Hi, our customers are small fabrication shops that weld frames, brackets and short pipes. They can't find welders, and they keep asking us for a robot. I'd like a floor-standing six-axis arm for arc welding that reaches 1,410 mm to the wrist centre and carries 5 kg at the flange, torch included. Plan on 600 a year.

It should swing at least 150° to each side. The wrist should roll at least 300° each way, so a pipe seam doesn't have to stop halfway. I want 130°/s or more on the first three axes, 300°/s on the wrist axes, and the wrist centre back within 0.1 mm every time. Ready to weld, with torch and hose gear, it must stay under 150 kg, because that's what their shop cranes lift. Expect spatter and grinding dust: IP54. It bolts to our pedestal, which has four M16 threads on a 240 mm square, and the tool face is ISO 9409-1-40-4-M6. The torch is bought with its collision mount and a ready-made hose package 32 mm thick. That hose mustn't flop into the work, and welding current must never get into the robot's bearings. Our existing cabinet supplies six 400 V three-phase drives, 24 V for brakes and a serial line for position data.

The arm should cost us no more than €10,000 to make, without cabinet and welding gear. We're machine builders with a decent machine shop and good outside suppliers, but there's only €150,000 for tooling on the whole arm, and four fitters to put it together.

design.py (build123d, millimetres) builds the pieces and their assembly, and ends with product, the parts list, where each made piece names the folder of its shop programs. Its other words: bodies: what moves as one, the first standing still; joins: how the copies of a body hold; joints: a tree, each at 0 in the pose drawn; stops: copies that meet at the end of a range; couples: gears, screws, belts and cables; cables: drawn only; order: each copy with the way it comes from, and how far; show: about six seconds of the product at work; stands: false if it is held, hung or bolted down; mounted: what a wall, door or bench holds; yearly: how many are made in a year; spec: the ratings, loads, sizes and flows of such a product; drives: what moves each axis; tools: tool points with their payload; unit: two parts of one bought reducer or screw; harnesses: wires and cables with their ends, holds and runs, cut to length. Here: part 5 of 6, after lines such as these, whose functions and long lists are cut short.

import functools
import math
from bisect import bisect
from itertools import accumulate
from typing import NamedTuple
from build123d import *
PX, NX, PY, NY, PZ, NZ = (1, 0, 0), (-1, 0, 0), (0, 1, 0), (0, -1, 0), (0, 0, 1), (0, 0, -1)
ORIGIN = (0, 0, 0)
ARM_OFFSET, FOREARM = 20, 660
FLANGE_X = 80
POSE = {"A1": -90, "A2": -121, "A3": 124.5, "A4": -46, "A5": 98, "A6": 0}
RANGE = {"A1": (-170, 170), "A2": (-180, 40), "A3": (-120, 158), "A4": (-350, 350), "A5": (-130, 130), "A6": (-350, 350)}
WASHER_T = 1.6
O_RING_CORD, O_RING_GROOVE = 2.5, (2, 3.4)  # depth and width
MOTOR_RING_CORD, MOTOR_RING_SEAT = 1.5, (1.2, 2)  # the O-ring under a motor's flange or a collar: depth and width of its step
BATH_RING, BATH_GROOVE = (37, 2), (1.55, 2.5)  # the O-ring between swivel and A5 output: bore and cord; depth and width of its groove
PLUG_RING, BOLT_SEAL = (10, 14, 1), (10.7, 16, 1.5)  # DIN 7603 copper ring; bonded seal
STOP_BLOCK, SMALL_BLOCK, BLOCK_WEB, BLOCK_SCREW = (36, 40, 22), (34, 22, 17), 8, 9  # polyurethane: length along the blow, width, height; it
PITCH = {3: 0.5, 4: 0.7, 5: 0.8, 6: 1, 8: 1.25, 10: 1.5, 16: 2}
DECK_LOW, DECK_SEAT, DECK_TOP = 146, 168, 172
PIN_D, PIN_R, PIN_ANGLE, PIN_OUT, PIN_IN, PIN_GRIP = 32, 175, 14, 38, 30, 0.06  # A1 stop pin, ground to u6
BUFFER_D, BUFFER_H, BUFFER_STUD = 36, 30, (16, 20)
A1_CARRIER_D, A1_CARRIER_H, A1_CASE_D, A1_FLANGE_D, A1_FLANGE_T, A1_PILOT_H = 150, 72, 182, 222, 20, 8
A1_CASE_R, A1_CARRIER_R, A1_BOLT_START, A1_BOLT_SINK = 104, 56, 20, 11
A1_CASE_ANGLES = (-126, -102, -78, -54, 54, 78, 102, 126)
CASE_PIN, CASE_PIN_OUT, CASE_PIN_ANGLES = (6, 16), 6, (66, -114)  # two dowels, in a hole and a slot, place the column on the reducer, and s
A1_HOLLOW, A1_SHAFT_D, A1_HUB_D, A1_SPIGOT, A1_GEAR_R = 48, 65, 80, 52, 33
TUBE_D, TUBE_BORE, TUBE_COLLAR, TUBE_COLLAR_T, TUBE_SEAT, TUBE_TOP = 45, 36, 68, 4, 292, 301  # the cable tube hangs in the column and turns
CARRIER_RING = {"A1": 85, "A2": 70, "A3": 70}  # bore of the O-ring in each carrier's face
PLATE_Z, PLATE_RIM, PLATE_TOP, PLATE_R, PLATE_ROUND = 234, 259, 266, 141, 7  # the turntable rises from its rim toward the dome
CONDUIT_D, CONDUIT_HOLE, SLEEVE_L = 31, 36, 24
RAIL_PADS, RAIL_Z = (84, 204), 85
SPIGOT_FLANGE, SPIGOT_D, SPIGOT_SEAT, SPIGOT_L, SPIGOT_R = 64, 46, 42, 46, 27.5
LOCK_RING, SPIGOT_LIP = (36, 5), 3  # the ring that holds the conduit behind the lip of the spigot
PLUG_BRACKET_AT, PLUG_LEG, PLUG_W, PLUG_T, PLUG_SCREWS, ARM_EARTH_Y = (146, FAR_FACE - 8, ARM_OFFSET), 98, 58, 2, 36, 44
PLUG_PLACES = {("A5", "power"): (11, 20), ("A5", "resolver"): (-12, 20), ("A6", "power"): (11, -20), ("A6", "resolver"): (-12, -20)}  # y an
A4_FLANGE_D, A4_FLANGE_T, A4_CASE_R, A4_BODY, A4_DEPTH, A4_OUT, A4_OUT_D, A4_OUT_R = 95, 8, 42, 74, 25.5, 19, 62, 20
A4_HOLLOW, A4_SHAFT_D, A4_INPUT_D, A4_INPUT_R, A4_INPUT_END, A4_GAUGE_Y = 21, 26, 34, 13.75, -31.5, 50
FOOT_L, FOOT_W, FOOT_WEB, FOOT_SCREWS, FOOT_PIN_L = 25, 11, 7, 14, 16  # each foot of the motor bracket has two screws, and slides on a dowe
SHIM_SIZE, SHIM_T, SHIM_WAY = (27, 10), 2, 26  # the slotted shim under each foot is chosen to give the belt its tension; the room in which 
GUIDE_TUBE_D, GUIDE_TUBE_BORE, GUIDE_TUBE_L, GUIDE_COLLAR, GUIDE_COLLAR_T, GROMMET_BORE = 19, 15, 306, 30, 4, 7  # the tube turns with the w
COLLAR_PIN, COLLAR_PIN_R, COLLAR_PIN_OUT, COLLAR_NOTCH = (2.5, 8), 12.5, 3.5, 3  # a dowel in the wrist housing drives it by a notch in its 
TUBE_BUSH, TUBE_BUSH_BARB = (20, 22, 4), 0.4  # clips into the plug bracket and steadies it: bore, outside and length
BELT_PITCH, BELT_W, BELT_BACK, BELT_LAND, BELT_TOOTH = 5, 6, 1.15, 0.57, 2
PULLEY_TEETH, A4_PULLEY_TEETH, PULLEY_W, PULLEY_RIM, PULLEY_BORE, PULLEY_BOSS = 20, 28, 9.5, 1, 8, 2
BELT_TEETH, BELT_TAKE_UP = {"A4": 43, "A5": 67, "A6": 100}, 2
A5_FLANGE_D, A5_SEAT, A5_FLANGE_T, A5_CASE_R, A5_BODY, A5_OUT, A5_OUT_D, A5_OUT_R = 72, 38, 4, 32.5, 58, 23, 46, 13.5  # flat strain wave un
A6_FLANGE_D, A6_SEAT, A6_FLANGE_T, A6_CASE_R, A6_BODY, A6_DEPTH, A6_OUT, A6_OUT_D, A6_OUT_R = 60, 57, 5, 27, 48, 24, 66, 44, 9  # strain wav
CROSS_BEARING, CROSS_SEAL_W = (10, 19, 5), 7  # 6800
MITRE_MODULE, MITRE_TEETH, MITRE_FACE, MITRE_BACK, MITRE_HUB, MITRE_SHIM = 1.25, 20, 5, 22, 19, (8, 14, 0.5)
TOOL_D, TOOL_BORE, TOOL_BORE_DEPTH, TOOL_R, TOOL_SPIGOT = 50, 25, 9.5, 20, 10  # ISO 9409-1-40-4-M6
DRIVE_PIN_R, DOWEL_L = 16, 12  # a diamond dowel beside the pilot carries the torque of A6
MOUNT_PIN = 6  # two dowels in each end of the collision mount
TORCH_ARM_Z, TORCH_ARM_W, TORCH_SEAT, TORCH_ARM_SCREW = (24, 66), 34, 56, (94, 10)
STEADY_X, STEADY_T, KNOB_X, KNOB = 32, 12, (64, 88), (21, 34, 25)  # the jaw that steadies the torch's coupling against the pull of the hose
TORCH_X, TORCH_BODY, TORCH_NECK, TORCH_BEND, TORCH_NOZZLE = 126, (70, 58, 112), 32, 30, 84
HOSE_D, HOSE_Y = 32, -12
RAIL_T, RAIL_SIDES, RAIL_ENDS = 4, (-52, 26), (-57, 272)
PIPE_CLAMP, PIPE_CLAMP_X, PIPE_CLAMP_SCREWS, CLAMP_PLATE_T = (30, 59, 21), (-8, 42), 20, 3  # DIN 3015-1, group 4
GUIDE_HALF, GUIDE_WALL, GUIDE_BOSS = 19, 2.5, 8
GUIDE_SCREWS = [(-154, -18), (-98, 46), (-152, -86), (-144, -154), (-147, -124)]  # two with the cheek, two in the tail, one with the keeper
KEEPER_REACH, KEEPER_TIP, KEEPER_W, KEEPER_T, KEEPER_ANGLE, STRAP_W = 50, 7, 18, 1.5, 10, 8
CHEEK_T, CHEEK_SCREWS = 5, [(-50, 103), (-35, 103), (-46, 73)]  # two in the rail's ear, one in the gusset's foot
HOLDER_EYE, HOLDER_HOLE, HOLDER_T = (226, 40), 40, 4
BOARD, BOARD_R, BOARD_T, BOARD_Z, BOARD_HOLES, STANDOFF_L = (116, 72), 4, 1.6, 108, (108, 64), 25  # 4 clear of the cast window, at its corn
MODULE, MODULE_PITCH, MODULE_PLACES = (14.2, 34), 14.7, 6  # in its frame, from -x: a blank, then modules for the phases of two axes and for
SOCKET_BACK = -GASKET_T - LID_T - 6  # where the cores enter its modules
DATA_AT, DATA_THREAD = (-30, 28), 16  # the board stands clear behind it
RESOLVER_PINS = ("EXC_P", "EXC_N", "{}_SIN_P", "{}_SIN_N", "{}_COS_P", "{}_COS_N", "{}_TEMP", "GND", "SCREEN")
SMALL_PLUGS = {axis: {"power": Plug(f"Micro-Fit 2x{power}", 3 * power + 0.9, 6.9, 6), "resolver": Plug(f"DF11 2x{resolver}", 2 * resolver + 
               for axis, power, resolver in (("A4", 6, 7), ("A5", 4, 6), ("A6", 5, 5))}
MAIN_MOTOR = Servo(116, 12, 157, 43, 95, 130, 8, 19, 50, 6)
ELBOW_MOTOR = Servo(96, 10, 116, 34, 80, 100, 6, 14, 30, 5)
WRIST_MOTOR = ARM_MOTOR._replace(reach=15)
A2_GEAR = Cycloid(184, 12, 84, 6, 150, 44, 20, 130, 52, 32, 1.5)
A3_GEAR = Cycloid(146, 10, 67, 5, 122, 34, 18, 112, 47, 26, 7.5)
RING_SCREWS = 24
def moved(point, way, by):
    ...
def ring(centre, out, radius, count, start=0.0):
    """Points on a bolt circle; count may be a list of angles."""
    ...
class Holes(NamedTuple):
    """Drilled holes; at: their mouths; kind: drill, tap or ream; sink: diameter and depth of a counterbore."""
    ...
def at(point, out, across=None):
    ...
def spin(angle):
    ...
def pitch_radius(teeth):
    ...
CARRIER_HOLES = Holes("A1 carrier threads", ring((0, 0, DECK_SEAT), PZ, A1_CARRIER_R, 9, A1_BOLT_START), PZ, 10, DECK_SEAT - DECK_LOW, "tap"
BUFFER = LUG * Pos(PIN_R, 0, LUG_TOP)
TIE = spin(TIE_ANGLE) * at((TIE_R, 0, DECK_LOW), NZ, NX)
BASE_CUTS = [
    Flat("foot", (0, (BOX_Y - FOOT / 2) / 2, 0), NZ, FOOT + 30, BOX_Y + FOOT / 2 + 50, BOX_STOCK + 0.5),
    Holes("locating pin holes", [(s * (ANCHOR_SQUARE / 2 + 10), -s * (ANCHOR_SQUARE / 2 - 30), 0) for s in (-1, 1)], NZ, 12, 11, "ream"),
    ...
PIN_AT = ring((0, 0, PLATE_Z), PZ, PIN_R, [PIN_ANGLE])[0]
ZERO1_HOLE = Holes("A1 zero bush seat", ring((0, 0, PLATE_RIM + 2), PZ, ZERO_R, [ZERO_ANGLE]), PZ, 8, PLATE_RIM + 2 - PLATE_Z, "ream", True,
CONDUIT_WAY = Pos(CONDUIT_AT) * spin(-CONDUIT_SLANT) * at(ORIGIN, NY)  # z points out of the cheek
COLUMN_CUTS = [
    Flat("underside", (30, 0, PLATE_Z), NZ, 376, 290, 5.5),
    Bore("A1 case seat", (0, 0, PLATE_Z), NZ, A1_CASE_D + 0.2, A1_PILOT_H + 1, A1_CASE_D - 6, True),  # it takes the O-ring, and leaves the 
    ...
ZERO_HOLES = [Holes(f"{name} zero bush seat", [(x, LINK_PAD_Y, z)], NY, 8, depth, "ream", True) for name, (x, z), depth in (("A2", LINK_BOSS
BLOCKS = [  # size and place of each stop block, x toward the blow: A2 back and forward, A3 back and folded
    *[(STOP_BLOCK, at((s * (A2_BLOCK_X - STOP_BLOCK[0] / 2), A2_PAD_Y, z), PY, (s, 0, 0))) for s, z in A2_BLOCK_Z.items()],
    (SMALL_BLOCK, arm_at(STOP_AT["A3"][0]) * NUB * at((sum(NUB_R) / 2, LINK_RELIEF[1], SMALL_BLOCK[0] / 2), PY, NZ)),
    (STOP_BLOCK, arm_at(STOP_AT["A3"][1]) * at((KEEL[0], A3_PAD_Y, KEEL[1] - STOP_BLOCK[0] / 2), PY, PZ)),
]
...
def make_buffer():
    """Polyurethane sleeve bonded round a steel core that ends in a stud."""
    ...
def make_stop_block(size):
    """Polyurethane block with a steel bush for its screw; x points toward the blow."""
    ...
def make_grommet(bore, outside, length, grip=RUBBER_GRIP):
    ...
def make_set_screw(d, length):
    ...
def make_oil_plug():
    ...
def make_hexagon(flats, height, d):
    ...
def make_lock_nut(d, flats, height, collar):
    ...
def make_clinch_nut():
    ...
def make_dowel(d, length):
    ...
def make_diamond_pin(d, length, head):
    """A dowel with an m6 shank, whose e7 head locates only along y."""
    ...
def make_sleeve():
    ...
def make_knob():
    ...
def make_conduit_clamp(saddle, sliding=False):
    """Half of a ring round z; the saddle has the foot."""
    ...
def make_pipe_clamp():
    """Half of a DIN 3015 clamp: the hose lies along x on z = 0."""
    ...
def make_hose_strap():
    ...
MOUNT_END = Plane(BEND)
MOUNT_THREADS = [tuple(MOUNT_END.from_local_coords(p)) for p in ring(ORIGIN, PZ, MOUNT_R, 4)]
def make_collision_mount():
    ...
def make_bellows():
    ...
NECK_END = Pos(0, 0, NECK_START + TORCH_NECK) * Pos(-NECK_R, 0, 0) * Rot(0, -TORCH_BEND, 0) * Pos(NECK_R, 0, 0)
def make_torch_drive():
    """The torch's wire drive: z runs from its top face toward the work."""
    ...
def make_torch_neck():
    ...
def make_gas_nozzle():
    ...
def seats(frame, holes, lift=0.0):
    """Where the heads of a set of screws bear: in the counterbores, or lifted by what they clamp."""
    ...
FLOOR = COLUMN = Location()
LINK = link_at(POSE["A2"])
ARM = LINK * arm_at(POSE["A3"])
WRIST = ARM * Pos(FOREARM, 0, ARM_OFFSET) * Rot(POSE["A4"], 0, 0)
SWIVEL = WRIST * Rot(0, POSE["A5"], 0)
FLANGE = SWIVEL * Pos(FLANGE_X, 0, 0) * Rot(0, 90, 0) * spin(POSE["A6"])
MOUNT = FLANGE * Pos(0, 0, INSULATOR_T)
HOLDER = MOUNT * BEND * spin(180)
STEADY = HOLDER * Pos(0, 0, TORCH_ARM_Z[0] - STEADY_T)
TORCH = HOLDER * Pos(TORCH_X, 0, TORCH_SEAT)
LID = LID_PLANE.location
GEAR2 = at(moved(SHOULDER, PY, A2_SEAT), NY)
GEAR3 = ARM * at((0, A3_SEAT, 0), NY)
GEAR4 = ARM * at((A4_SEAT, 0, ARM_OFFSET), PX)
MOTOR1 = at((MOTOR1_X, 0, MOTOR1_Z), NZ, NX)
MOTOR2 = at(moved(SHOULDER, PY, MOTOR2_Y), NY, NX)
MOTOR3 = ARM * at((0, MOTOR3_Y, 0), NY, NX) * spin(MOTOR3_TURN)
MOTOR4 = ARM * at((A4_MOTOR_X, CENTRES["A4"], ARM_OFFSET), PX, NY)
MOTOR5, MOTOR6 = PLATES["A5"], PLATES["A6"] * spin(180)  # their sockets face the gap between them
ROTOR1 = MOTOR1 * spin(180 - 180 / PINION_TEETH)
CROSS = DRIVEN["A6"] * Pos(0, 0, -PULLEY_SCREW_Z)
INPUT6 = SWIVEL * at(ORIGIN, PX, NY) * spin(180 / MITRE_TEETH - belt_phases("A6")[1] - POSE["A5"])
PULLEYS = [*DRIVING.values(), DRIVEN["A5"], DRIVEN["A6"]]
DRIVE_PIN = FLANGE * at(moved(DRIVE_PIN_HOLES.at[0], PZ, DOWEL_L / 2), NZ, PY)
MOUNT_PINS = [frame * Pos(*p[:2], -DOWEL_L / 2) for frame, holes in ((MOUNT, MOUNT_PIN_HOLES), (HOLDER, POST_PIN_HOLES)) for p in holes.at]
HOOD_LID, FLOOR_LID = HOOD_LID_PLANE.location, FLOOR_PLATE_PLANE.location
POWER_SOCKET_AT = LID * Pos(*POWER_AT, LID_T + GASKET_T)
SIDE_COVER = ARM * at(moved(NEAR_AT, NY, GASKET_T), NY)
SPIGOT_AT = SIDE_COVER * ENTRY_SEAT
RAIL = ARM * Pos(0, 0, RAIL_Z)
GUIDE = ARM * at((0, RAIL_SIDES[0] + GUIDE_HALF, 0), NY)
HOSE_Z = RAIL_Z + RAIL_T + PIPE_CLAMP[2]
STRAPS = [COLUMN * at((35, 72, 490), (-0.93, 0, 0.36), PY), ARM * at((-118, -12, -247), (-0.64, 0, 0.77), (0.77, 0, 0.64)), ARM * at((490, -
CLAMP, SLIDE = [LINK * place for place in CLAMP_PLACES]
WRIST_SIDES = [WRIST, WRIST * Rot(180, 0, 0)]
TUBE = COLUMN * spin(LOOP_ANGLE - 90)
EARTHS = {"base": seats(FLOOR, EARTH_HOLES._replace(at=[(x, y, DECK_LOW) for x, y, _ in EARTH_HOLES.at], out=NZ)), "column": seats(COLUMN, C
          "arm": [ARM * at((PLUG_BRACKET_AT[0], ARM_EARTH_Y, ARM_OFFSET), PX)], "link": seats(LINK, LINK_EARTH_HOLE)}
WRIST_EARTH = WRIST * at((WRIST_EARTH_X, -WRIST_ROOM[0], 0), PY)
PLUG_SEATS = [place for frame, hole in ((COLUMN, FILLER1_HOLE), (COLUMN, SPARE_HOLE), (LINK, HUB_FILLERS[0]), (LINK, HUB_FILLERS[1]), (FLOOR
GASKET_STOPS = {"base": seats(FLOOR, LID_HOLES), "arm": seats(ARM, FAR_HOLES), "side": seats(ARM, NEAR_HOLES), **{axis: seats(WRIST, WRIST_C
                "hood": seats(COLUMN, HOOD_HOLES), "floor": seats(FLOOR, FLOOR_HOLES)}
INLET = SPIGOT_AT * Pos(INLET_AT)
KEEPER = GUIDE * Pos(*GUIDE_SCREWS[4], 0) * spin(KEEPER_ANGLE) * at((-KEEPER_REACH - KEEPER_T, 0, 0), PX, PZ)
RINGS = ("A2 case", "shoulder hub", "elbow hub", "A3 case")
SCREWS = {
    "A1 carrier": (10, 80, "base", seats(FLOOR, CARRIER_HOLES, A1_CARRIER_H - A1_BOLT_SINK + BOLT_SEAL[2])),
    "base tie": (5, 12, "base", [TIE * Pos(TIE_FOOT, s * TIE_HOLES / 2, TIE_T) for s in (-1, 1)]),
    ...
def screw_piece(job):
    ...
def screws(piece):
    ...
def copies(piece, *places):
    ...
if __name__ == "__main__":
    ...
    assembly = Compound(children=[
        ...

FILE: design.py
        *copies(make_bearing_ring(CROSS_BEARING, False), CROSS * Pos(0, 0, TRUNNION_IN), CROSS * Pos(0, 0, TRUNNION_LIP - CROSS_BEARING[2])),  # Shaft bearing inner ring

        *copies(make_bearing_ring(CROSS_BEARING, True), CROSS * Pos(0, 0, TRUNNION_IN), CROSS * Pos(0, 0, TRUNNION_LIP - CROSS_BEARING[2])),  # Shaft bearing outer ring
        *copies(make_shaft_spacer(), CROSS * Pos(0, 0, TRUNNION_IN + CROSS_BEARING[2]), CROSS * Pos(0, 0, CROSS_SEAL_BACK)),  # Shaft spacer
        CROSS * at((0, 0, CROSS_SEAL_BACK), NZ) * make_shaft_seal(*CROSS_BEARING[:2], CROSS_SEAL_W),  # Cross shaft seal-1
        CROSS * make_cross_shaft(),  # Cross shaft-1
        *copies(make_mitre_gear(), CROSS, INPUT6),  # Mitre gear
        *copies(make_set_screw(3, 4), *[p * at((KEY_TOP + 4, 0, MITRE_SCREW_Z), PX) for p in (CROSS, INPUT6)]),  # Gear set screw
        *copies(make_ring(*MITRE_SHIM), *[p * Pos(0, 0, MITRE_BACK) for p in (CROSS, INPUT6)]),  # Gear shim
        SWIVEL * at(ORIGIN, PX) * make_a6_case(),  # A6 reducer case-1
        SWIVEL * at((A6_RING_X, 0, 0), PX) * make_o_ring(CASE_RING["A6"]),  # A6 O-ring-1
        FLANGE * Pos(0, 0, -FLANGE_X) * make_a6_output(),  # A6 reducer output-1
        INPUT6 * make_a6_input(),  # A6 reducer input-1
        BUFFER * make_buffer(),  # Buffer-1
        *[LINK * place * make_stop_block(size) for size, place in BLOCKS if size == STOP_BLOCK],  # Stop block
        LINK * BLOCKS[2][1] * make_stop_block(SMALL_BLOCK),  # Small stop block-1
        Pos(moved(PIN_AT, NZ, PIN_OUT)) * spin(PIN_ANGLE) * make_stop_pin(),  # Stop pin-1
        *copies(make_zero_bush(), *seats(COLUMN, ZERO1_HOLE), *seats(LINK, ZERO_HOLES[0]), *seats(LINK, ZERO_HOLES[1])),  # Zero bush
        *copies(make_oil_plug(), *[place * Pos(0, 0, PLUG_RING[2]) for place in PLUG_SEATS]),  # Screw plug
        *copies(make_ring(*PLUG_RING), *PLUG_SEATS),  # Sealing ring
        CONDUIT_WAY * make_sleeve(),  # Conduit sleeve-1
        SPIGOT_AT * Pos(0, 0, SPIGOT_L - SPIGOT_LIP - LOCK_RING[1]) * make_ring(CONDUIT_D, LOCK_RING[0] + 0.1, LOCK_RING[1]),  # Conduit lock ring-1
        CLAMP * make_conduit_clamp(True),  # Clamp saddle-1
        CLAMP * make_conduit_clamp(False),  # Clamp cap-1
        SLIDE * make_conduit_clamp(True, True),  # Slide ring saddle-1
        SLIDE * make_conduit_clamp(False, True),  # Slide ring cap-1
        Pos(0, 0, PLATE_Z - HOLDER_T) * make_hose_holder(),  # Hose holder-1
        at((*HOLDER_EYE, PLATE_Z), PZ) * make_grommet(HOSE_D + 1, HOLDER_HOLE, 2 * HOLDER_T),  # Hose grommet-1
        RAIL * make_hose_rail(),  # Hose rail-1
        *copies(make_clinch_nut(), *seats(RAIL, CLINCH_HOLES, -RAIL_T)),  # Clinch nut
        *copies(make_pipe_clamp(), *[ARM * at((x, HOSE_Y, HOSE_Z), way) for way in (NZ, PZ) for x in PIPE_CLAMP_X]),  # Hose clamp half
        ARM * Pos(sum(PIPE_CLAMP_X) / 2, HOSE_Y, HOSE_Z + PIPE_CLAMP[2]) * make_clamp_plate(),  # Clamp plate-1
        GUIDE * make_guide_near(),  # Guide near-1
        GUIDE * make_guide_far(),  # Guide far-1
        GUIDE * Pos(0, 0, GUIDE_HALF) * make_guide_cheek(),  # Guide cheek-1
        GUIDE * Pos(0, 0, GUIDE_HALF + CHEEK_T) * make_guide_gusset(),  # Guide gusset-1
        KEEPER * make_hose_keeper(),  # Hose keeper-1
        *copies(make_hose_strap(), *STRAPS),  # Hose strap
        *copies(make_lock_nut(4, 7, 3.2, 5), *[GUIDE * at((*p, -GUIDE_HALF - KEEPER_T * (p == GUIDE_SCREWS[4])), NZ) for p in GUIDE_SCREWS]),  # Nut M4
        *copies(make_lock_nut(5, 8, 4.7, 6.2), *[GUIDE * at((*p, GUIDE_HALF - RAIL_T * (p[1] > RAIL_Z)), NZ) for p in CHEEK_SCREWS]),  # Nut M5
        FLANGE * make_insulating_flange(),  # Insulating flange-1
        *copies(make_ring(6.4, 12, WASHER_T), *seats(FLANGE, INSULATOR_HOLES)),  # Washer M6
        FLANGE * Pos(TOOL_R, 0, -6) * make_dowel(6, 12),  # Flange pin-1
        DRIVE_PIN * make_diamond_pin(4, DOWEL_L, DOWEL_L / 2),  # Drive pin-1
        *copies(make_dowel(MOUNT_PIN, DOWEL_L), *MOUNT_PINS),  # Mount pin
        MOUNT * make_collision_mount(),  # Collision mount-1
        MOUNT * make_bellows(),  # Bellows-1
        HOLDER * make_holder_post(),  # Holder post-1
        HOLDER * make_torch_arm(),  # Torch arm-1
        STEADY * make_torch_steady(),  # Torch steady-1
        *copies(make_knob(), *seats(STEADY, STEADY_HOLES)),  # Clamp knob
        TORCH * make_torch_drive(),  # Torch drive-1
        TORCH * make_torch_neck(),  # Torch neck-1
        TORCH * NECK_END * make_gas_nozzle(),  # Gas nozzle-1
        *copies(make_ring(6.4, 11, WASHER_T), *sum(EARTHS.values(), [])),  # Earth washer
        WRIST_EARTH * make_ring(4.3, 8, WASHER_T / 2),  # Wrist earth washer-1
        EARTHS["arm"][0] * at((0, 0, -PLUG_T), NZ) * make_hexagon(10, 5.2, 6),  # Earth nut-1
        *screws("Ring screw M5x20"),  # Ring screw M5x20
        *screws("Ring screw M5x35"),  # Ring screw M5x35
        *screws("Ring screw M6x25"),  # Ring screw M6x25
        *screws("Ring screw M6x65"),  # Ring screw M6x65
        *screws("Screw M3x10"),  # Screw M3x10
        *screws("Screw M3x12"),  # Screw M3x12
        *screws("Screw M3x14"),  # Screw M3x14
        *screws("Screw M3x16"),  # Screw M3x16
        *screws("Screw M4x8"),  # Screw M4x8
        *screws("Screw M4x10"),  # Screw M4x10
        *screws("Screw M4x12"),  # Screw M4x12
        *screws("Screw M4x16"),  # Screw M4x16
        *screws("Screw M4x45"),  # Screw M4x45
        *screws("Screw M4x50"),  # Screw M4x50
        *screws("Screw M5x10"),  # Screw M5x10
        *screws("Screw M5x12"),  # Screw M5x12
        *screws("Screw M5x16"),  # Screw M5x16
        *screws("Screw M5x20"),  # Screw M5x20
        *screws("Screw M5x30"),  # Screw M5x30
        *screws("Screw M6x12"),  # Screw M6x12
        *screws("Screw M6x16"),  # Screw M6x16
        *screws("Screw M6x20"),  # Screw M6x20
        *screws("Screw M6x25"),  # Screw M6x25
        *screws("Screw M6x30"),  # Screw M6x30
        *screws("Screw M6x55"),  # Screw M6x55
        *screws("Screw M6x60"),  # Screw M6x60
        *screws("Screw M8x25"),  # Screw M8x25
        *screws("Screw M8x35"),  # Screw M8x35
        *screws("Screw M10x80"),  # Screw M10x80
    ])


# ================================================================ product
def spot(frame, point=ORIGIN):
    return [round(v, 3) for v in (frame * Pos(point)).position]


def way(frame, direction=PZ):
    return [round(v, 6) for v in (frame * Pos(direction)).position - frame.position]


def numbered(piece, *numbers):
    return [f"{piece}-{k}" for k in numbers]


def screw_names():
    names, counts = {}, {}
    for job, (*_, places) in SCREWS.items():
        piece = screw_piece(job)
        first = counts.get(piece, 0)
        counts[piece] = first + len(places)
        names[job] = numbered(piece, *range(first + 1, first + len(places) + 1))
    return names


def shared_out(piece, places):
    """The names of the copies that stand at each list of places."""
    return {name: numbered(piece, *range(last - len(some) + 1, last + 1)) for (name, some), last in zip(places.items(), accumulate(map(len, places.values())))}


NAMES = screw_names()
STOPS, EARTH_WASHERS = shared_out("Gasket stop", GASKET_STOPS), shared_out("Earth washer", EARTHS)
HOUSINGS = {(axis, kind): f"{axis} {kind} housing-1" for axis, kind in PLUG_PLACES}
SMALL_MOTORS = {"A4": "Arm motor", "A5": "Wrist motor", "A6": "Flange motor"}


def threads(points, out, d, depth, male=False, pitch=None):
    return [{"male": male, "d": d, "pitch": pitch or PITCH[d], "from": list(p), "to": list(moved(p, out, -depth))} for p in points]


def made(name, material, finish, cuts=()):
    tapped = [t for c in cuts if isinstance(c, Holes) and c.kind == "tap" for t in threads(c.at, c.out, c.d, c.depth, pitch=c.pitch)]
    return {name: {"folder": name.lower().replace(" ", "_"), "material": material, "finish": finish, **({"threads": tapped} if tapped else {})}}


def bought(name, unit, material, finish, grams, tapped=(), **more):
    return {name: {"bought": unit, "material": material, "finish": finish, "grams": grams, **({"threads": list(tapped)} if tapped else {}), **more}}


def put(names, frame, direction, travel):
    names = [names] if isinstance(names, str) else names
    return {"put": [n if n[0] == "@" or n.rpartition("-")[2].isdigit() else n + "-1" for n in names], "from": way(frame, direction), "travel": travel}


def first(*names):
    return {"put": put(list(names), FLOOR, PZ, 0)["put"]}


def drive_in(job, further=12):
    _, length, _, places = SCREWS[job]
    return put(NAMES[job], places[0], PZ, length + further)


def laid(name, how):
    return {"put": [name + "-1"], "in_place": how}


def group(name, *steps):
    return {"group": name, "steps": list(steps)}


def plug_in(k):
    return [put(f"{piece}-{k}", PLUG_SEATS[k - 1], PZ, 30) for piece in ("Sealing ring", "Screw plug")]


def pulley_on(k, name):
    return [put(f"Small key-{k}", PULLEYS[k - 1], PX, 10), put(name, PULLEYS[k - 1], PZ, 20), put(f"Pulley set screw-{k}", PULLEYS[k - 1], PX, 20)]


def mitre_on(k, shaft):
    return [put(f"Gear shim-{k}", shaft, NZ, 20), put(f"Small key-{k + len(PULLEYS)}", shaft, PX, 10), put(f"Mitre gear-{k}", shaft, NZ, 20), put(f"Gear set screw-{k}", shaft, PX, 20)]


def plugs(*numbers):
    return numbered("Screw plug", *numbers) + numbered("Sealing ring", *numbers)


def unit(axis, output="output"):
    return [f"{axis} reducer {part}-1" for part in ("case", output, "input")]


def hinge(name, fixed, moves, frame, direction, point=ORIGIN):
    limits = {"range": [end - POSE[name] for end in RANGE[name]]} if name in RANGE else {}
    return {"name": name, "type": "hinge", "on": fixed, "moves": moves, "at": spot(frame, point), "axis": way(frame, direction), **limits}


def through(body, frame, *points):
    return [[body, spot(frame, p), way(frame, d)] for p, d in points]


ORANGE, BLACK, CAST = "#ee6e35 paint", "#1d1d1f paint", "aluminium A356"
MAIN = "AC servo motor 116, 400 V, 1.5 kW, 4.7 N m, 3000 rpm, 3.7 A, with 24 V brake, resolver, PTC thermal protector and FKM oil seal on its shaft"
ELBOW = "AC servo motor 96, 400 V, 0.8 kW, 2.6 N m, 3000 rpm, 2 A, with 24 V brake, resolver, PTC thermal protector and FKM oil seal on its shaft"
SMALL = "AC servo motor 55, short robot-wrist build, 400 V, 250 W, 0.4 N m, 6000 rpm, 0.9 A, with 24 V brake, resolver and PTC thermal protector"
SMALL_UNITS = {axis: f"{SMALL}, {'rear' if axis == 'A4' else 'side'} sockets for {' and '.join(plug.name for plug in pair.values())}" for axis, pair in SMALL_PLUGS.items()}
UNITS = {
    "A1": "cycloidal reducer, hollow, size 50, 36 to 1, 490 N m, with main bearing",
    "A2": "cycloidal reducer, size 42, 117 to 1, 450 N m, with main bearing and input gear",
    "A3": "cycloidal reducer, size 20, 79 to 1, 167 N m, with main bearing and input gear",
    "A4": "wrist roll strain wave gearbox with 21 mm through bore, 50 to 1, 25 N m",
    "A5": "strain wave reducer, flat unit 17, 80 to 1, 22 N m, with crossed roller bearing",
    "A6": "strain wave reducer, unit 14, 50 to 1, 5.4 N m, with crossed roller bearing",
}
TORCH_UNIT, MOUNT_UNIT = "push-pull MIG/MAG robot torch, 30 degree neck", "torch collision mount, 45 degrees, with switch and bellows"
CROSS_UNIT = "ball bearing 6800, 10 x 19 x 5, shielded, clearance C3"  # both its rings are pressed
CLAMP_UNIT = "ball-joint T-piece clamp for corrugated conduit 23, with two ribs in which it swivels and an outlet in its foot"
SLIDE_UNIT = "split slide ring with trumpet mouths, nominal size 23"
POWER_UNIT = ("heavy-duty bulkhead socket, size 24B, with an earthed frame for six modules: three shrouded ones of 6 crimp contacts, 830 V 16 A (Han E Protected type), for the phases; "
              "two of 12 crimp contacts, 250 V 10 A (Han DD type), for the brakes, motor earths and screens; one blank")
SMALL_THREADS = threads(ring(ORIGIN, PZ, WRIST_MOTOR.circle / 2, 4, 45), PZ, 4, WRIST_MOTOR.flange + 1)

PIECES = {
    **made("Base", "cast iron", BLACK, BASE_CUTS),
    **made("Column", CAST, ORANGE, COLUMN_CUTS),
    **made("Link arm", CAST, ORANGE, LINK_CUTS),
    **made("Arm", CAST, ORANGE, ARM_CUTS),
    **made("Wrist housing", CAST, ORANGE, WRIST_CUTS),
    **made("Swivel", CAST, ORANGE, SWIVEL_CUTS),
    **made("Wrist cover", CAST, ORANGE),
    **made("Side cover", CAST, "aluminium", [SPIGOT_HOLES._replace(at=[spot(ENTRY_SEAT, p) for p in SPIGOT_HOLES.at], out=way(ENTRY_SEAT))]),
    **made("Tool flange", "alloy steel 42CrMo4", "bright steel", TOOL_FLANGE_CUTS),
    **made("Cable tube", "steel C45", "bright steel"),
    **made("Loop arm", "aluminium 6061-T6", "aluminium", LOOP_CUTS),
    **made("Loop bracket", "mild steel S235", "zinc steel"),
    **made("Centre gear", "alloy steel 42CrMo4", "bright steel"),
    **made("Pinion", "alloy steel 42CrMo4", "bright steel"),
    **made("Guide tube", "acetal (POM)", "white plastic"),
    **made("Trunnion", "steel C45", "bright steel"),
    **made("Cross shaft", "alloy steel 42CrMo4", "bright steel"),
    **made("Stop pin", "alloy steel 42CrMo4", "bright steel"),
    **made("Bearing spacer", "steel C45", "bright steel"),
    **made("Shaft spacer", "steel C45", "bright steel"),
    **made("End washer", "structural steel S355", "bright steel"),
    **made("Clamp plate", "mild steel S235", "#34383a paint"),
    **made("Hose keeper", "steel DC01", "#2a2c2e paint"),
    **made("Zero bush", "stainless steel 303", "stainless steel"),
    **made("Conduit spigot", "acetal (POM)", "#2a2c2e plastic"),
    **made("Insulating flange", "phenolic laminate", "#33302e plastic", INSULATOR_CUTS),
    **made("Holder post", "aluminium 6061-T6", "aluminium"),
    **made("Torch arm", "aluminium 6061-T6", "#38393b paint", TORCH_ARM_CUTS),
    **made("Torch steady", "aluminium 6061-T6", "aluminium"),
    **made("Motor bracket", "aluminium 6061-T6", "aluminium"),
    **made("Bracket shim", "steel DC01", "zinc steel"),
    **made("Motor plate", "steel DC01", "zinc steel"),
    **made("Tie bracket", "mild steel S235", "zinc steel"),
    **made("Plug bracket", "steel DC01", "zinc steel"),
    **made("Grip bracket", "steel DC01", "zinc steel"),
    **made("Base lid", "aluminium 5052-H32", BLACK, [LID_SOCKET_HOLES]),
    **made("Arm lid", "aluminium 5052-H32", ORANGE),
    **made("Hood lid", "aluminium 5052-H32", ORANGE),
    **made("Floor plate", "steel DC01", "zinc steel"),
    **made("Rating plate", "aluminium 5052-H32", "#5d5655 paint"),
    **made("Hose rail", "mild steel S235", "#34383a paint"),
    **made("Hose holder", "mild steel S235", "zinc steel"),
    **made("Guide cheek", "structural steel S355", "#555b5e paint"),
    **made("Guide gusset", "mild steel S235", "#7d8789 paint"),
    **made("Guide near", "ABS", "#ee4f5c plastic"),
    **made("Guide far", "ABS", "#ee4f5c plastic"),
    **made("Base gasket", "foam", "black foam"),
    **made("Arm gasket", "foam", "black foam"),
    **made("Side gasket", "foam", "black foam"),
    **made("Hood gasket", "foam", "black foam"),
    **made("Floor gasket", "foam", "black foam"),
    **made("Wrist gasket", "foam", "#7a4a35 foam"),
    **made("Resolver board", "FR4", "green"),
    **bought("Main motor", MAIN, "steel and aluminium", "#343336 paint", 6600),
    **bought("Main motor shaft", MAIN, "steel", "bright steel", 1750, threads([(0, 0, MAIN_MOTOR.reach)], PZ, 6, 18)),
    **bought("Main motor socket", MAIN, "zinc", "nickel", 75),
    **bought("Elbow motor", ELBOW, "steel and aluminium", "#343336 paint", 3900),
    **bought("Elbow motor shaft", ELBOW, "steel", "bright steel", 900, threads([(0, 0, ELBOW_MOTOR.reach)], PZ, 5, 18)),
    **bought("Elbow motor socket", ELBOW, "zinc", "nickel", 75),
    **{name: entry for axis, motor in SMALL_MOTORS.items() for name, entry in {
        **bought(motor, SMALL_UNITS[axis], "steel and aluminium", BLACK, 920, SMALL_THREADS),
        **bought(f"{motor} shaft", SMALL_UNITS[axis], "steel", "bright steel", 190)}.items()},
    **bought("A1 reducer case", UNITS["A1"], "alloy steel", "grey steel", 6000, threads(ring((0, 0, A1_FLANGE_Z), PZ, A1_CASE_R, A1_CASE_ANGLES), PZ, 8, A1_FLANGE_T)),
    **bought("A1 reducer carrier", UNITS["A1"], "alloy steel", "bright steel", 7200),
    **bought("A1 reducer input", UNITS["A1"], "alloy steel", "bright steel", 1200, threads(ring((0, 0, A1_HUB_Z), PZ, A1_GEAR_R, 8), PZ, 5, 12)),
    **{name: entry for axis, g, grams in (("A2", A2_GEAR, (3000, 5200, 400)), ("A3", A3_GEAR, (1400, 3100, 200))) for name, entry in {
        **bought(f"{axis} reducer case", UNITS[axis], "alloy steel", ORANGE, grams[0]),
        **bought(f"{axis} reducer carrier", UNITS[axis], "alloy steel", "bright steel", grams[1], threads(ring((0, 0, g.out), PZ, g.out_r, RING_SCREWS, 7.5), PZ, g.screw, 17)),
        **bought(f"{axis} reducer input", UNITS[axis], "alloy steel", "bright steel", grams[2])}.items()},
    **bought("A4 reducer case", UNITS["A4"], "alloy steel", "grey steel", 938),
    **bought("A4 reducer output", UNITS["A4"], "bearing steel", "bright steel", 276, threads(ring((0, 0, A4_OUT), PZ, A4_OUT_R, 8), PZ, 4, 8)),
    **bought("A4 reducer input", UNITS["A4"], "alloy steel", "bright steel", 120, threads(ring((0, 0, A4_INPUT_END), NZ, A4_INPUT_R, 6), NZ, 3, 5)),
    **bought("A5 reducer case", UNITS["A5"], "alloy steel", "grey steel", 260),
    **bought("A5 reducer output", UNITS["A5"], "bearing steel", "bright steel", 130, threads(ring((0, 0, A5_OUT), NZ, A5_OUT_R, 8, 22.5), NZ, 4, 8)),
    **bought("A5 reducer input", UNITS["A5"], "alloy steel", "bright steel", 17),
    **bought("A6 reducer case", UNITS["A6"], "alloy steel", "bright steel", 270),
    **bought("A6 reducer output", UNITS["A6"], "bearing steel", "bright steel", 130, threads(ring((0, 0, A6_OUT), PZ, A6_OUT_R, 6), PZ, 3, 7.5)),
    **bought("A6 reducer input", UNITS["A6"], "alloy steel", "bright steel", 40),
    **{name: entry for axis in BELT_TEETH for name, entry in bought(f"{axis} belt", f"timing belt HTD 5M, 6 wide, endless, {BELT_TEETH[axis] * BELT_PITCH} long", "rubber", "black rubber", BELT_TEETH[axis] // 9, flexible=True).items()},
    **{name: entry for piece, rim in (("Pulley", "two flanges"), ("Plain pulley", "no flanges")) for name, entry in
       bought(piece, f"timing pulley HTD 5M, 20 teeth, 6 mm belt, {rim}, bore 8 with keyway", "aluminium 6061", "aluminium", 17, threads([(pitch_radius(PULLEY_TEETH) - BELT_LAND - BELT_TOOTH, 0, 0)], PX, 3, 7.9)).items()},
    **bought("Hollow pulley", "timing pulley HTD 5M, 28 teeth, 6 mm belt, no flanges, bore 21, six holes", "aluminium 6061", "aluminium", 30),
    **bought("Mitre gear", "mitre gear, module 1.25, 20 teeth, hardened, bore 8 with keyway", "alloy steel", "bright steel", 24, threads([(MITRE_HUB / 2, 0, MITRE_SCREW_Z)], PX, 3, MITRE_HUB / 2 - KEY_TOP - 0.2)),
    **bought("Gear shim", "shim ring DIN 988 8 x 14 x 0.5, chosen to set the mesh", "steel", "bright steel", 0.4),
    **bought("Fork bearing inner ring", "thin section bearing 50 x 65 x 7, radial, sealed, 6.1 kN", "bearing steel", "ground steel", 21),
    **bought("Fork bearing outer ring", "thin section bearing 50 x 65 x 7, radial, sealed, 6.1 kN", "bearing steel", "ground steel", 30),
    **bought("Shaft bearing inner ring", CROSS_UNIT, "bearing steel", "ground steel", 2),
    **bought("Shaft bearing outer ring", CROSS_UNIT, "bearing steel", "ground steel", 3.5),
    **bought("Shaft seal", "rotary shaft seal 45 x 62 x 8, type A, nbr", "rubber", "black rubber", 26),
    **bought("Cross shaft seal", "rotary shaft seal 10 x 19 x 7, type A, fkm", "rubber", "black rubber", 3),
    **{f"{axis} O-ring": {"bought": f"ORING {bore}x{O_RING_CORD}"} for axis, bore in (*CASE_RING.items(), ("Tube", CARRIER_RING["A1"]), ("Hub", CARRIER_RING["A2"]))},
    **{f"{name} O-ring": {"bought": f"ORING {bore}x{MOTOR_RING_CORD}"}
       for name, bore in (("Main motor", MAIN_MOTOR.pilot), ("Elbow motor", ELBOW_MOTOR.pilot), ("Collar", TUBE_D), ("Trunnion", TRUNNION_GROOVE[0]), ("Socket", DATA_THREAD))},
    "Swivel O-ring": {"bought": "ORING {}x{}".format(*BATH_RING)},
    **bought("Bolt seal", "bonded seal M10, 10.7 x 16 x 1.5, nitrile, 400 bar", "steel", "zinc steel", 1),
    **bought("Sealing ring", "flat sealing ring DIN 7603 10 x 14 x 1, copper, for M10", "copper", "copper", 0.7),
    **bought("Gasket stop", "spacer ring 4.2 x 6 x 1, steel", "steel", "zinc steel", 0.1),
    # each cable entry seal has a bore of its own for each cable, which grips and seals it
    **bought("Inlet seal", "split cable entry seal for a 34 mm hole, 7 cables, IP65", "rubber", "black rubber", 10),
    **bought("Hood seal", "split cable entry seal for a 40 mm hole, 13 cables, IP65", "rubber", "black rubber", 16),
    **bought("Main key", "parallel key DIN6885 A 6x6x36", "steel", "bright steel", 10),
    **bought("Elbow key", "parallel key DIN6885 A 5x5x18", "steel", "bright steel", 3),
    **bought("Small key", "parallel key DIN6885 A 3x3x8", "steel", "bright steel", 0.5),

    **bought("Buffer", "polyurethane stop buffer 36 x 30, 92 Shore A, bonded round a steel core with an M16 stud and a hexagon socket", "polyurethane on steel", "#2a2c2e plastic", 120, threads([ORIGIN], PZ, *BUFFER_STUD, True)),
    **{name: entry for piece, size, grams in (("Stop block", STOP_BLOCK, 38), ("Small stop block", SMALL_BLOCK, 16)) for name, entry in
       bought(piece, "polyurethane stop block {} x {} x {}, 92 Shore A, with a steel bush for M6".format(*size), "polyurethane on steel", "#c9612f plastic", grams).items()},
    **bought("Screw plug", "screw plug DIN908 M10x1, steel, hexagon socket 5", "steel", ORANGE, 7, threads([ORIGIN], PZ, 10, 8, True, 1)),
    **bought("Standoff", f"hexagon standoff M3 x {STANDOFF_L}, 5.5 across flats, brass", "brass", "brass", 4.5, threads([(0, 0, STANDOFF_L)], PZ, 3, STANDOFF_L)),
    **bought("Power socket", POWER_UNIT, "aluminium", "grey paint", 380),
    **bought("Socket gasket", "flange gasket for a size 24B bulkhead socket, nbr, 1.2 thick", "rubber", "black rubber", 3),
    **bought("Data socket", "M12 data socket for panels, 4 contacts, solder cups, 30 V, 4 A", "brass", "nickel", 18, threads([ORIGIN], PZ, DATA_THREAD, 12, True, 1.5)),
    **bought("Socket nut", "hex lock nut M16x1.5, 19 across flats, 2.8 high", "brass", "nickel", 3, threads([(0, 0, 2.8)], PZ, DATA_THREAD, 2.8, pitch=1.5)),
    **bought("Grommet", "slit cable grommet 7 x 19", "rubber", "black rubber", 3),
    **bought("Tube bush", "slit clip bush {} x {} with a flange and a barb, for 2 mm sheet, dry-running polyamide".format(*TUBE_BUSH), "PA6", "black plastic", 1),
    **bought("Conduit sleeve", "slit rubber bush 31 x 36 for corrugated conduit 23, with a rib in which it swivels", "rubber", "black rubber", 8),
    **bought("Conduit lock ring", "split lock ring 31 x 36 for corrugated conduit 23, with a rib in which it swivels", "PA6", "black plastic", 3),
    **bought("Hose grommet", "slit grommet 33 x 40", "rubber", "black rubber", 8),
    **bought("Clinch nut", "self-clinching nut M6, shank 2.3 long", "steel", "zinc steel", 3, threads([(0, 0, CLINCH_SHANK)], PZ, 6, CLINCH_SHANK + CLINCH_H)),
    **{name: entry for axis, kind in PLUG_PLACES for name, entry in bought(f"{axis} {kind} housing", f"{SMALL_PLUGS[axis][kind].name} panel connector housing", "PA6", "black plastic", 1).items()},
    **bought("Wrist buffer", "conical push-in buffer 52 x 25 for a 50 mm hole, polyurethane", "TPU", "#c9612f plastic", 50),
    **bought("Clamp saddle", CLAMP_UNIT, "PA6", "#2f3032 plastic", 50),
    **bought("Clamp cap", CLAMP_UNIT, "PA6", "#2f3032 plastic", 40),
    **bought("Slide ring saddle", SLIDE_UNIT, "PA6", "#2f3032 plastic", 48),
    **bought("Slide ring cap", SLIDE_UNIT, "PA6", "#2f3032 plastic", 38),
    **bought("Clamp knob", "fluted grip knob 21 x 34 with a stud M6 x 25", "aluminium on steel", "aluminium", 22, threads([ORIGIN], PZ, 6, KNOB[2], True)),
    **bought("Hose clamp half", "pipe clamp DIN 3015-1, group 4, 32 mm, half", "PP", "#3a4045 plastic", 16),
    **bought("Hose strap", "buckle strap for a 32 mm hose package", "rubber", "#3a4045 rubber", 3),
    **bought("Collision mount", MOUNT_UNIT, "aluminium", "aluminium", 520, threads(MOUNT_THREADS, tuple(MOUNT_END.z_dir), 5, 12)),
    **bought("Bellows", MOUNT_UNIT, "rubber", "#3c3e41 rubber", 60),
    **bought("Torch drive", TORCH_UNIT, "aluminium and plastics", "#56555a paint", 1250, threads([(TORCH_ARM_SCREW[0] - TORCH_X, s * TORCH_ARM_SCREW[1], 0) for s in (-1, 1)], NZ, 6, 15)),
    **bought("Torch neck", TORCH_UNIT, "copper, insulated", "#3d3b3e plastic", 260),
    **bought("Gas nozzle", TORCH_UNIT, "copper", "#8a5a4c paint", 70),
    "Case pin": {"bought": "ISO2338 {}x{}".format(*CASE_PIN)},
    "Collar pin": {"bought": "ISO2338 {}x{}".format(*COLLAR_PIN)},
    "Flange pin": {"bought": "ISO2338 6x12"},
    **{name: entry for piece, d, length, grams in (("Bracket diamond pin", 4, FOOT_PIN_L, 1.3), ("Drive pin", 4, DOWEL_L, 1)) for name, entry in
       bought(piece, f"diamond locating pin {d} x {length}, hardened and ground, shank m6", "alloy steel", "ground steel", grams).items()},
    "Mount pin": {"bought": f"ISO2338 {MOUNT_PIN}x{DOWEL_L}"},
    "Pulley set screw": {"bought": "ISO4026 M3x6"},
    "Gear set screw": {"bought": "ISO4026 M3x4"},
    "Loop set screw": {"bought": "ISO4026 M4x10"},
    "Bracket pin": {"bought": f"ISO2338 4x{FOOT_PIN_L}"},
    "Nut M4": {"bought": "ISO10511 M4"},
    "Nut M5": {"bought": "ISO7040 M5"},
    "Washer M6": {"bought": "ISO7089 M6"},
    "Earth nut": {"bought": "ISO4032 M6"},
    **bought("Earth washer", "serrated lock washer for an earth lug, DIN 6798 A 6.4", "spring steel", "zinc steel", 1),
    **bought("Wrist earth washer", "serrated lock washer for an earth lug, DIN 6798 A 4.3", "spring steel", "zinc steel", 0.3),
    **{screw_piece(job): {"bought": f"ISO4762 M{d}x{length}", **({"finish": "#d9703f paint"} if job in RINGS else {})} for job, (d, length, _, _) in SCREWS.items()},
}

MEMBERS = {
    "base": ["Base-1"],
    "column": ["Column-1", "A1 reducer case-1", "A1 O-ring-1", "Stop pin-1", "Zero bush-1", "Hood lid-1", "Hood gasket-1", "Hood seal-1", *STOPS["hood"], "Conduit sleeve-1", "Hose holder-1", "Hose grommet-1", "Hose strap-1", "A2 reducer case-1", "A2 O-ring-1",
               *numbered("Case pin", 1, 2), "Cable tube-1", "Collar O-ring-1", "Loop arm-1", "Loop set screw-1", "Loop bracket-1", *EARTH_WASHERS["column"],
               *numbered("Main motor", 1, 2), *numbered("Main motor socket", 1, 2, 3, 4), *numbered("Main motor O-ring", 1, 2), *plugs(1, 2, 6)],
    "link": ["Link arm-1", "A2 reducer carrier-1", "A3 reducer carrier-1", *numbered("Zero bush", 2, 3), *numbered("Hub O-ring", 1, 2), *plugs(3, 4), "Clamp saddle-1", "Clamp cap-1", "Slide ring saddle-1", "Slide ring cap-1",
             *numbered("Stop block", 1, 2, 3), "Small stop block-1", *EARTH_WASHERS["link"]],
    "arm": ["Arm-1", "A3 reducer case-1", "A3 O-ring-1", "Elbow motor-1", *numbered("Elbow motor socket", 1, 2), "Motor bracket-1", "Arm motor-1", "A4 reducer case-1", "A4 belt-1", "Plug bracket-1", "Grip bracket-1", "Arm lid-1", "Arm gasket-1", "Side cover-1",
            "Side gasket-1", "Inlet seal-1", "Elbow motor O-ring-1", *plugs(7), *numbered("Bracket shim", 1, 2), "Bracket pin-1", "Bracket diamond pin-1", "Tube bush-1", "Conduit lock ring-1", *STOPS["arm"], *STOPS["side"],
            "Conduit spigot-1", "Rating plate-1", "Hose rail-1", *numbered("Clinch nut", 1, 2, 3, 4), *HOUSINGS.values(), *EARTH_WASHERS["arm"], "Earth nut-1", *numbered("Hose clamp half", 1, 2, 3, 4), "Clamp plate-1", "Guide near-1", "Guide far-1", "Guide cheek-1", "Guide gusset-1", "Hose keeper-1", *numbered("Hose strap", 2, 3), *numbered("Nut M4", 1, 2, 3, 4, 5), *numbered("Nut M5", 1, 2, 3)],
    "wrist": ["Wrist housing-1", "A4 reducer output-1", "Guide tube-1", "Collar pin-1", "Grommet-1", "Wrist buffer-1", "Wrist earth washer-1", "A5 reducer case-1", "Fork bearing outer ring-1", "A5 belt-1", "A6 belt-1", *STOPS["A5"], *STOPS["A6"],
              "Wrist motor-1", "Flange motor-1", *[name for piece in ("Wrist cover", "Wrist gasket", "Motor plate") for name in numbered(piece, 1, 2)]],
    "swivel": ["Swivel-1", "A5 reducer output-1", "Trunnion-1", "Bearing spacer-1", *numbered("Shaft spacer", 1, 2), "Fork bearing inner ring-1", *numbered("Shaft bearing outer ring", 1, 2), "A6 reducer case-1",
               "A6 O-ring-1", "Swivel O-ring-1", "Trunnion O-ring-1", "Cross shaft seal-1", *plugs(8)],
    "flange": ["Tool flange-1", "A6 reducer output-1", "Flange pin-1", "Insulating flange-1", *numbered("Washer M6", 1, 2, 3, 4), "Collision mount-1", "Bellows-1", "Holder post-1", "Torch arm-1", "Torch drive-1", "Torch neck-1", "Gas nozzle-1",
               "Drive pin-1", *numbered("Mount pin", 1, 2, 3, 4), "Torch steady-1", *numbered("Clamp knob", 1, 2)],
    "A1 input": ["A1 reducer input-1", "Centre gear-1"],
    "A1 rotor": ["Main motor shaft-1", "Main key-1", "Pinion-1", "End washer-1"],
    "A2 rotor": ["Main motor shaft-2", "Main key-2", "A2 reducer input-1"],
    "A3 rotor": ["Elbow motor shaft-1", "Elbow key-1", "A3 reducer input-1"],
    "A4 input": ["A4 reducer input-1", "Hollow pulley-1"],
    "A4 rotor": ["Arm motor shaft-1", "Pulley-1", "Pulley set screw-1", "Small key-1"],
    "A5 input": ["A5 reducer input-1", "Plain pulley-1", "Pulley set screw-4", "Small key-4"],
    "A5 rotor": ["Wrist motor shaft-1", "Pulley-2", "Pulley set screw-2", "Small key-2"],
    "A6 input": ["A6 reducer input-1", "Mitre gear-2", "Gear set screw-2", "Gear shim-2", "Small key-7"],
    "A6 cross shaft": ["Cross shaft-1", "Mitre gear-1", "Gear set screw-1", "Gear shim-1", "Plain pulley-2", "Pulley set screw-5", *numbered("Small key", 5, 6), *numbered("Shaft bearing inner ring", 1, 2)],
    "A6 rotor": ["Flange motor shaft-1", "Pulley-3", "Pulley set screw-3", "Small key-3"],
}

ORDER = [
    first("Base"),
    put("Buffer", BUFFER, PZ, 30), *plug_in(5),
    put("Shaft seal", FLOOR, PZ, 20),
    group("A1 reducer", first(*unit("A1", "carrier")), laid("A1 O-ring", "opened"), put("Tube O-ring", FLOOR, NZ, 10), put(numbered("Case pin", 1, 2), FLOOR, PZ, 20)),
    put("@A1 reducer", FLOOR, PZ, 140), put(numbered("Bolt seal", *range(1, len(CARRIER_HOLES.at) + 1)), FLOOR, PZ, 20), drive_in("A1 carrier"),
    put("Centre gear", FLOOR, PZ, 50), drive_in("centre gear"),
    group("column", first("Column"), put("Collar O-ring", COLUMN, NZ, 70), put("Cable tube", COLUMN, NZ, 80), drive_in("cable tube"),
          put("Stop pin", COLUMN, NZ, 70), put("Hose holder", COLUMN, NZ, 20), drive_in("hose holder"), put("Hose grommet", COLUMN, PZ, 15),
          put("Zero bush-1", COLUMN, PZ, 30), *plug_in(1), *plug_in(2), *plug_in(6)),
    put("@column", FLOOR, PZ, 160), drive_in("A1 case"),
    group("loop arm", first("Loop arm"), put("Loop bracket", FLOOR, NZ, 10), drive_in("loop bracket")), put("@loop arm", FLOOR, NZ, 150), put("Loop set screw", TUBE, PX, 15),
    group("A1 motor", first("Main motor-1", "Main motor shaft-1", *numbered("Main motor socket", 1, 2)), put("Main motor O-ring-1", MOTOR1, PZ, 55), put("Main key-1", ROTOR1, PX, 15), put("Pinion", ROTOR1, PZ, 60), put("End washer", ROTOR1, PZ, 10), drive_in("pinion")),
    put("@A1 motor", FLOOR, PZ, 180), drive_in("A1 motor"),
    group("A2 reducer", first(*unit("A2", "carrier")), laid("A2 O-ring", "opened"), put("Hub O-ring-1", GEAR2, PZ, 10)),
    put("@A2 reducer", GEAR2, PZ, 100), drive_in("A2 case"),
    group("A2 motor", first("Main motor-2", "Main motor shaft-2", *numbered("Main motor socket", 3, 4)), put("Main motor O-ring-2", MOTOR2, PZ, 55), put("Main key-2", MOTOR2, PX, 15)),
    put("@A2 motor", MOTOR2, NZ, 70), drive_in("A2 motor"), drive_in("A2 input"),
    group("link arm", first("Link arm"), put([*numbered("Stop block", 1, 2, 3), "Small stop block"], LINK, PY, 30), drive_in("stop blocks"), put(numbered("Zero bush", 2, 3), LINK, NY, 40)),
    put("@link arm", LINK, NY, 40), drive_in("shoulder hub"),
    put(["Clamp saddle", "Slide ring saddle"], LINK, NY, 40), *plug_in(3), *plug_in(4),
    group("arm", first("Arm"), put("Rating plate", ARM, NY, 10), *plug_in(7),
          group("A3 reducer", first(*unit("A3", "carrier")), laid("A3 O-ring", "opened"), put("Hub O-ring-2", GEAR3, PZ, 10)), put("@A3 reducer", GEAR3, PZ, 70), drive_in("A3 case"),
          group("A3 motor", first("Elbow motor", "Elbow motor shaft", *numbered("Elbow motor socket", 1, 2)), put("Elbow motor O-ring", MOTOR3, PZ, 35), put("Elbow key", MOTOR3, PX, 15)), put("@A3 motor", MOTOR3, NZ, 130), drive_in("A3 motor"), drive_in("A3 input"),
          group("A4 reducer", first(*unit("A4")), put("Hollow pulley", GEAR4, NZ, 20), drive_in("A4 pulley")), put("@A4 reducer", GEAR4, PZ, 70), drive_in("A4 case"),
          group("A4 motor", first("Arm motor", "Arm motor shaft"), put("Motor bracket", MOTOR4, PZ, 30), drive_in("A4 motor"), *pulley_on(1, "Pulley-1")),
          put(["Bracket pin", "Bracket diamond pin"], ARM, PY, 25), put("@A4 motor", ARM, PY, 70), laid("A4 belt", "threaded"),
          {"put": numbered("Bracket shim", 1, 2), "path": [way(ARM, (-SHIM_WAY, 0, 0)), way(ARM, (0, 20, 0))]}, drive_in("A4 bracket"),
          {"put": ["Grip bracket-1"], "path": [way(ARM, (0, 1, 0)), way(ARM, (-12, 0, 0)), way(ARM, (0, SHIELD_END + 15, 0))]},
          group("plug bracket", first("Plug bracket"), put("Tube bush", ARM, NX, 10), put([*HOUSINGS.values(), *EARTH_WASHERS["arm"]], ARM, PX, 10), drive_in("arm earth"), put("Earth nut", ARM, NX, 15)),
          {"put": ["@plug bracket"], "path": [way(ARM, (8, 0, 0)), way(ARM, (0, 110, 0))]}, drive_in("plug bracket")),
    put("@arm", ARM, PY, 40), drive_in("elbow hub"),
    put("Guide tube", ARM, PX, GUIDE_TUBE_L + 10), group("wrist housing", first("Wrist housing"), put("Collar pin", WRIST, NX, 15)),
    put("@wrist housing", WRIST, PX, 30), drive_in("A4 output", 330), put("Grommet", WRIST, PX, 20), put("Wrist buffer", WRIST, PX, 130),
    put("Wrist earth washer", WRIST_EARTH, PZ, 10), drive_in("wrist earth"),
    group("swivel", first("Swivel"), *plug_in(8), put("Swivel O-ring", SWIVEL, PY, 15)), put("@swivel", SWIVEL, PX, 100),
    group("A5 reducer", first(*unit("A5")), *pulley_on(4, "Plain pulley-1")),
    put("@A5 reducer", WRIST, PY, 40), drive_in("A5 case"), drive_in("A5 output"),
    group("trunnion", first("Trunnion"), put(["Fork bearing inner ring", "Fork bearing outer ring"], CROSS, NZ, 25), put("Bearing spacer", CROSS, NZ, 20), laid("Trunnion O-ring", "opened"),
          put(["Shaft bearing inner ring-2", "Shaft bearing outer ring-2"], CROSS, NZ, 25), put("Shaft spacer-2", CROSS, NZ, 20), put("Cross shaft seal", CROSS, NZ, 20), put("Shaft spacer-1", CROSS, NZ, 20),
          group("cross shaft", first("Cross shaft"), put(["Shaft bearing inner ring-1", "Shaft bearing outer ring-1"], CROSS, PZ, 40)), put("@cross shaft", CROSS, NZ, 40),
          *mitre_on(1, CROSS), *pulley_on(5, "Plain pulley-2")),
    put("@trunnion", CROSS, PZ, 50), drive_in("trunnion"),
    group("A6 reducer", first(*unit("A6")), laid("A6 O-ring", "opened"), *mitre_on(2, INPUT6)),
    put("@A6 reducer", SWIVEL, PX, 60), drive_in("A6 case"),
    group("tool flange", first("Tool flange"), put("Drive pin", FLANGE, NZ, 15), put("Flange pin", FLANGE, PZ, 15)), put("@tool flange", FLANGE, PZ, 15), drive_in("A6 output"),
    *[step for k, (axis, motor) in enumerate((("A5", MOTOR5), ("A6", MOTOR6)), 1) for step in (
        group(f"{axis} motor", first(SMALL_MOTORS[axis], f"{SMALL_MOTORS[axis]} shaft"), put(f"Motor plate-{k}", motor, PZ, 25), drive_in(f"{axis} motor"), *pulley_on(k + 1, f"Pulley-{k + 1}")),
        put(f"@{axis} motor", motor, PZ, 110))],
    *[step for axis in SIDES for step in (laid(f"{axis} belt", "threaded"), drive_in(f"{axis} plate"))],
    {"put": ["Tie bracket-1"], "path": [way(TIE, (0, 0, 10)), way(TIE, (25, 0, 0)), way(TIE, (0, 0, DECK_LOW))]}, drive_in("base tie"),
    put(EARTH_WASHERS["base"], FLOOR, NZ, 10), drive_in("base earth"), put("Base gasket", LID, PZ, 10), put(STOPS["base"], LID, PZ, 10),
    put("Side gasket", SIDE_COVER, PZ, 10), put(STOPS["side"], SIDE_COVER, PZ, 10), put("Side cover", SIDE_COVER, PZ, 20), drive_in("side cover"),
    put("Hood gasket", HOOD_LID, PZ, 10), put(STOPS["hood"], HOOD_LID, PZ, 10), put("Hood lid", HOOD_LID, PZ, 10), drive_in("hood lid"),
    # The main harness is drawn in here, through the open holes and with the spigot threaded on its conduit. The split seals and rings are then closed round it and pushed home.
    put("Hood seal", HOOD_LID, PZ, 20), put("Conduit sleeve", CONDUIT_WAY, PZ, 50), put("Inlet seal", INLET, PZ, 20),
    group("spigot", first("Conduit spigot"), put("Conduit lock ring", SPIGOT_AT, NZ, 60)), put("@spigot", SPIGOT_AT, PZ, 20), drive_in("spigot"),
    put(EARTH_WASHERS["column"], COLUMN, PY, 10), drive_in("column earth"), put(EARTH_WASHERS["link"], LINK, PY, 50), drive_in("link earth", 50),
    group("base lid", first("Base lid"), put(["Socket gasket", "Socket O-ring"], LID, PZ, 10), put("Data socket", LID, PZ, 20), put("Socket nut", LID, NZ, 15),
          put(numbered("Standoff", 1, 2, 3, 4), LID, NZ, 10), drive_in("standoff"), put("Power socket", LID, PZ, 20), drive_in("power socket"), put("Resolver board", LID, NZ, 10), drive_in("board")),
    put("@base lid", LID, PZ, STANDOFF_L + 30), drive_in("base lid"),
    put("Floor gasket", FLOOR, NZ, 15), put(STOPS["floor"], FLOOR, NZ, 15), put("Floor plate", FLOOR, NZ, 15), drive_in("floor plate"),
    put(["Clamp cap", "Slide ring cap"], LINK, NY, 40), drive_in("conduit clamps"),
    put("Arm gasket", ARM, PY, 10), put(STOPS["arm"], ARM, PY, 10), put("Arm lid", ARM, PY, 10), drive_in("arm lid"),
    *[step for k, (axis, side) in enumerate(zip(SIDES, WRIST_SIDES), 1) for step in (put(f"Wrist gasket-{k}", side, PY, 25), put(STOPS[axis], side, PY, 25), put(f"Wrist cover-{k}", side, PY, 25), drive_in(f"{axis} cover"))],
    group("hose rail", first("Hose rail"), put(numbered("Clinch nut", 1, 2, 3, 4), ARM, NZ, 10)), put("@hose rail", ARM, PZ, 30), drive_in("rail"),
    group("hose guide", first("Guide far"), put("Guide near", GUIDE, PZ, 20), put("Guide cheek", GUIDE, PZ, 10), drive_in("guide cheek"), drive_in("guide tail"), put(numbered("Nut M4", 1, 2, 3, 4), GUIDE, NZ, 15)),
    put("@hose guide", GUIDE, PZ, 90), put("Guide gusset", GUIDE, PZ, 10), drive_in("cheek"), put(numbered("Nut M5", 1, 2, 3), GUIDE, NZ, 15),
    put(numbered("Hose clamp half", 1, 2), ARM, PZ, 30), put(numbered("Hose clamp half", 3, 4), ARM, PZ, 30), put("Clamp plate", ARM, PZ, 10), drive_in("hose clamps"),
    put("Insulating flange", FLANGE, PZ, 15), put(numbered("Washer M6", 1, 2, 3, 4), FLANGE, PZ, 15), drive_in("insulator"),
    put(numbered("Mount pin", 1, 2), FLANGE, PZ, 15), put("Collision mount", FLANGE, PZ, 15), drive_in("mount", 90), laid("Bellows", "opened"),
    put(numbered("Mount pin", 3, 4), HOLDER, PZ, 15), put("Holder post", HOLDER, PZ, 15), drive_in("post"),
    group("torch", first("Torch drive", "Torch neck", "Gas nozzle"), put("Torch arm", HOLDER, NZ, 30), drive_in("torch", 30), put("Torch steady", HOLDER, NX, 20), put(numbered("Clamp knob", 1, 2), HOLDER, NZ, 35)),
    put("@torch", HOLDER, PX, 40), drive_in("torch arm"),
    put("Hose keeper", KEEPER, NZ, 60), drive_in("keeper"), put("Nut M4-5", GUIDE, NZ, 15), {"put": numbered("Hose strap", 1, 2, 3), "in_place": "tied"},
]

# Supply rails: the cabinet's six drives give up to 400 V three-phase (3.7 A for A1 and A2, 2 A for A3, 0.9 A for each wrist axis) and six switched
# 24 V brake outputs (0.8 A at most); all enter at the power socket, where the phases, switched from a 560 V link, have 830 V modules to themselves.
# 24 V, 0.5 A and the serial line enter at the data socket and feed the resolver board.
# Each motor has a screened power cable (U, V, W, earth, brake) from the power socket and a screened resolver cable (excitation, sine, cosine, temperature) from
# J2 to J7 of the board. Each screen's drain wire has a contact of its own in every plug: the power screens are earthed at the socket and the motor, the resolver
# screens on the base lid. Beyond the plug bracket, A5 and A6 have single power wires, and their resolver lines go on in screened pairs.
# Earth wires bond the column to base, link arm and arm, and the arm to the wrist; each has a lug of its own at both ends. The collision switch is read through the torch's control lead.
# The stop circuit lies in the cabinet: it cuts the drives, and the brakes close without power.
AXES = list(POSE)
POWER_CABLE = {"A1": (0.5, 3.7, 0.8), "A2": (0.5, 3.7, 0.8), "A3": (0.34, 2, 0.6), "A4": (0.25, 0.9, 0.3), "A5": (0.25, 0.9, 0.3), "A6": (0.25, 0.9, 0.3)}  # mm2, phase and brake current
POWER_CORES = (("{}_U", "black"), ("{}_V", "brown"), ("{}_W", "grey"), ("PE", "green-yellow"), ("{}_BRAKE_P", "red"), ("{}_BRAKE_N", "blue"), ("PE", "clear"))
RESOLVER_COLOURS = ("white", "brown", "green", "yellow", "grey", "pink", "blue", "red", "clear")
BUNDLE_R, PIGTAIL = 12, 9  # the main bundle's radius; from a socket's mouth to where the jackets of the wrist's resolver pairs end


def cores(axis, kind):
    """Net, pin, colour and current of each core."""
    if kind == "resolver":
        return [(net.format(axis), str(k), colour, 0.05) for k, (net, colour) in enumerate(zip(RESOLVER_PINS, RESOLVER_COLOURS), 1)]
    _, phase, brake = POWER_CABLE[axis]
    return [(net.format(axis), str(k), colour, amps) for k, ((net, colour), amps) in enumerate(zip(POWER_CORES, [phase] * 3 + [0] + [brake] * 2 + [0]), 1)]


def end(copy, by, frame, point, out, row, **more):
    return {"on": copy, "by": by, "at": spot(frame, point), "out": way(frame, out), "row": way(frame, row), **more}


def supply_end(k):
    """Where the cores of the k-th axis latch in the power socket: its phases in a row of one module, the others in a row of a neighbour."""
    middle = lambda place: (place - (MODULE_PLACES - 1) / 2) * MODULE_PITCH
    phases, others = middle(1 + 2 * (k // 2)) + 7 * (k % 2 - 0.5), middle(2 + 2 * (k // 3)) + 4 * (k % 3 - 1)
    contacts = [(phases, y) for y in (-9, 0, 9)] + [(others, y) for y in (-9, -3, 3, 9)]
    return end("Power socket-1", "ferrule", POWER_SOCKET_AT, ((phases + others) / 2, 0, SOCKET_BACK), NZ, PY, pins={str(pin): spot(POWER_SOCKET_AT, (*p, SOCKET_BACK)) for pin, p in enumerate(contacts, 1)})


def hold(frame, point, along, **how):
    return {**how, "at": spot(frame, point), "along": way(frame, along)}


def led(frame, *points):
    return [spot(frame, p) for p in points]


def helix(radius, angle, z, frame=FLOOR):
    return spot(frame * spin(angle), (radius, 0, z))


INLINE = {plug: ARM * at((PLUG_BRACKET_AT[0] - PLUG_T / 2, y, ARM_OFFSET + z), PX) for plug, (y, z) in PLUG_PLACES.items()}
MOUTHS = {(axis, kind): motor * socket_mouth(axis, kind).location for axis, motor in (("A4", MOTOR4), ("A5", MOTOR5), ("A6", MOTOR6)) for kind in SMALL_PLUGS[axis]}
BONDS = ("base", "link", "arm")  # what each stud on the column is wired to
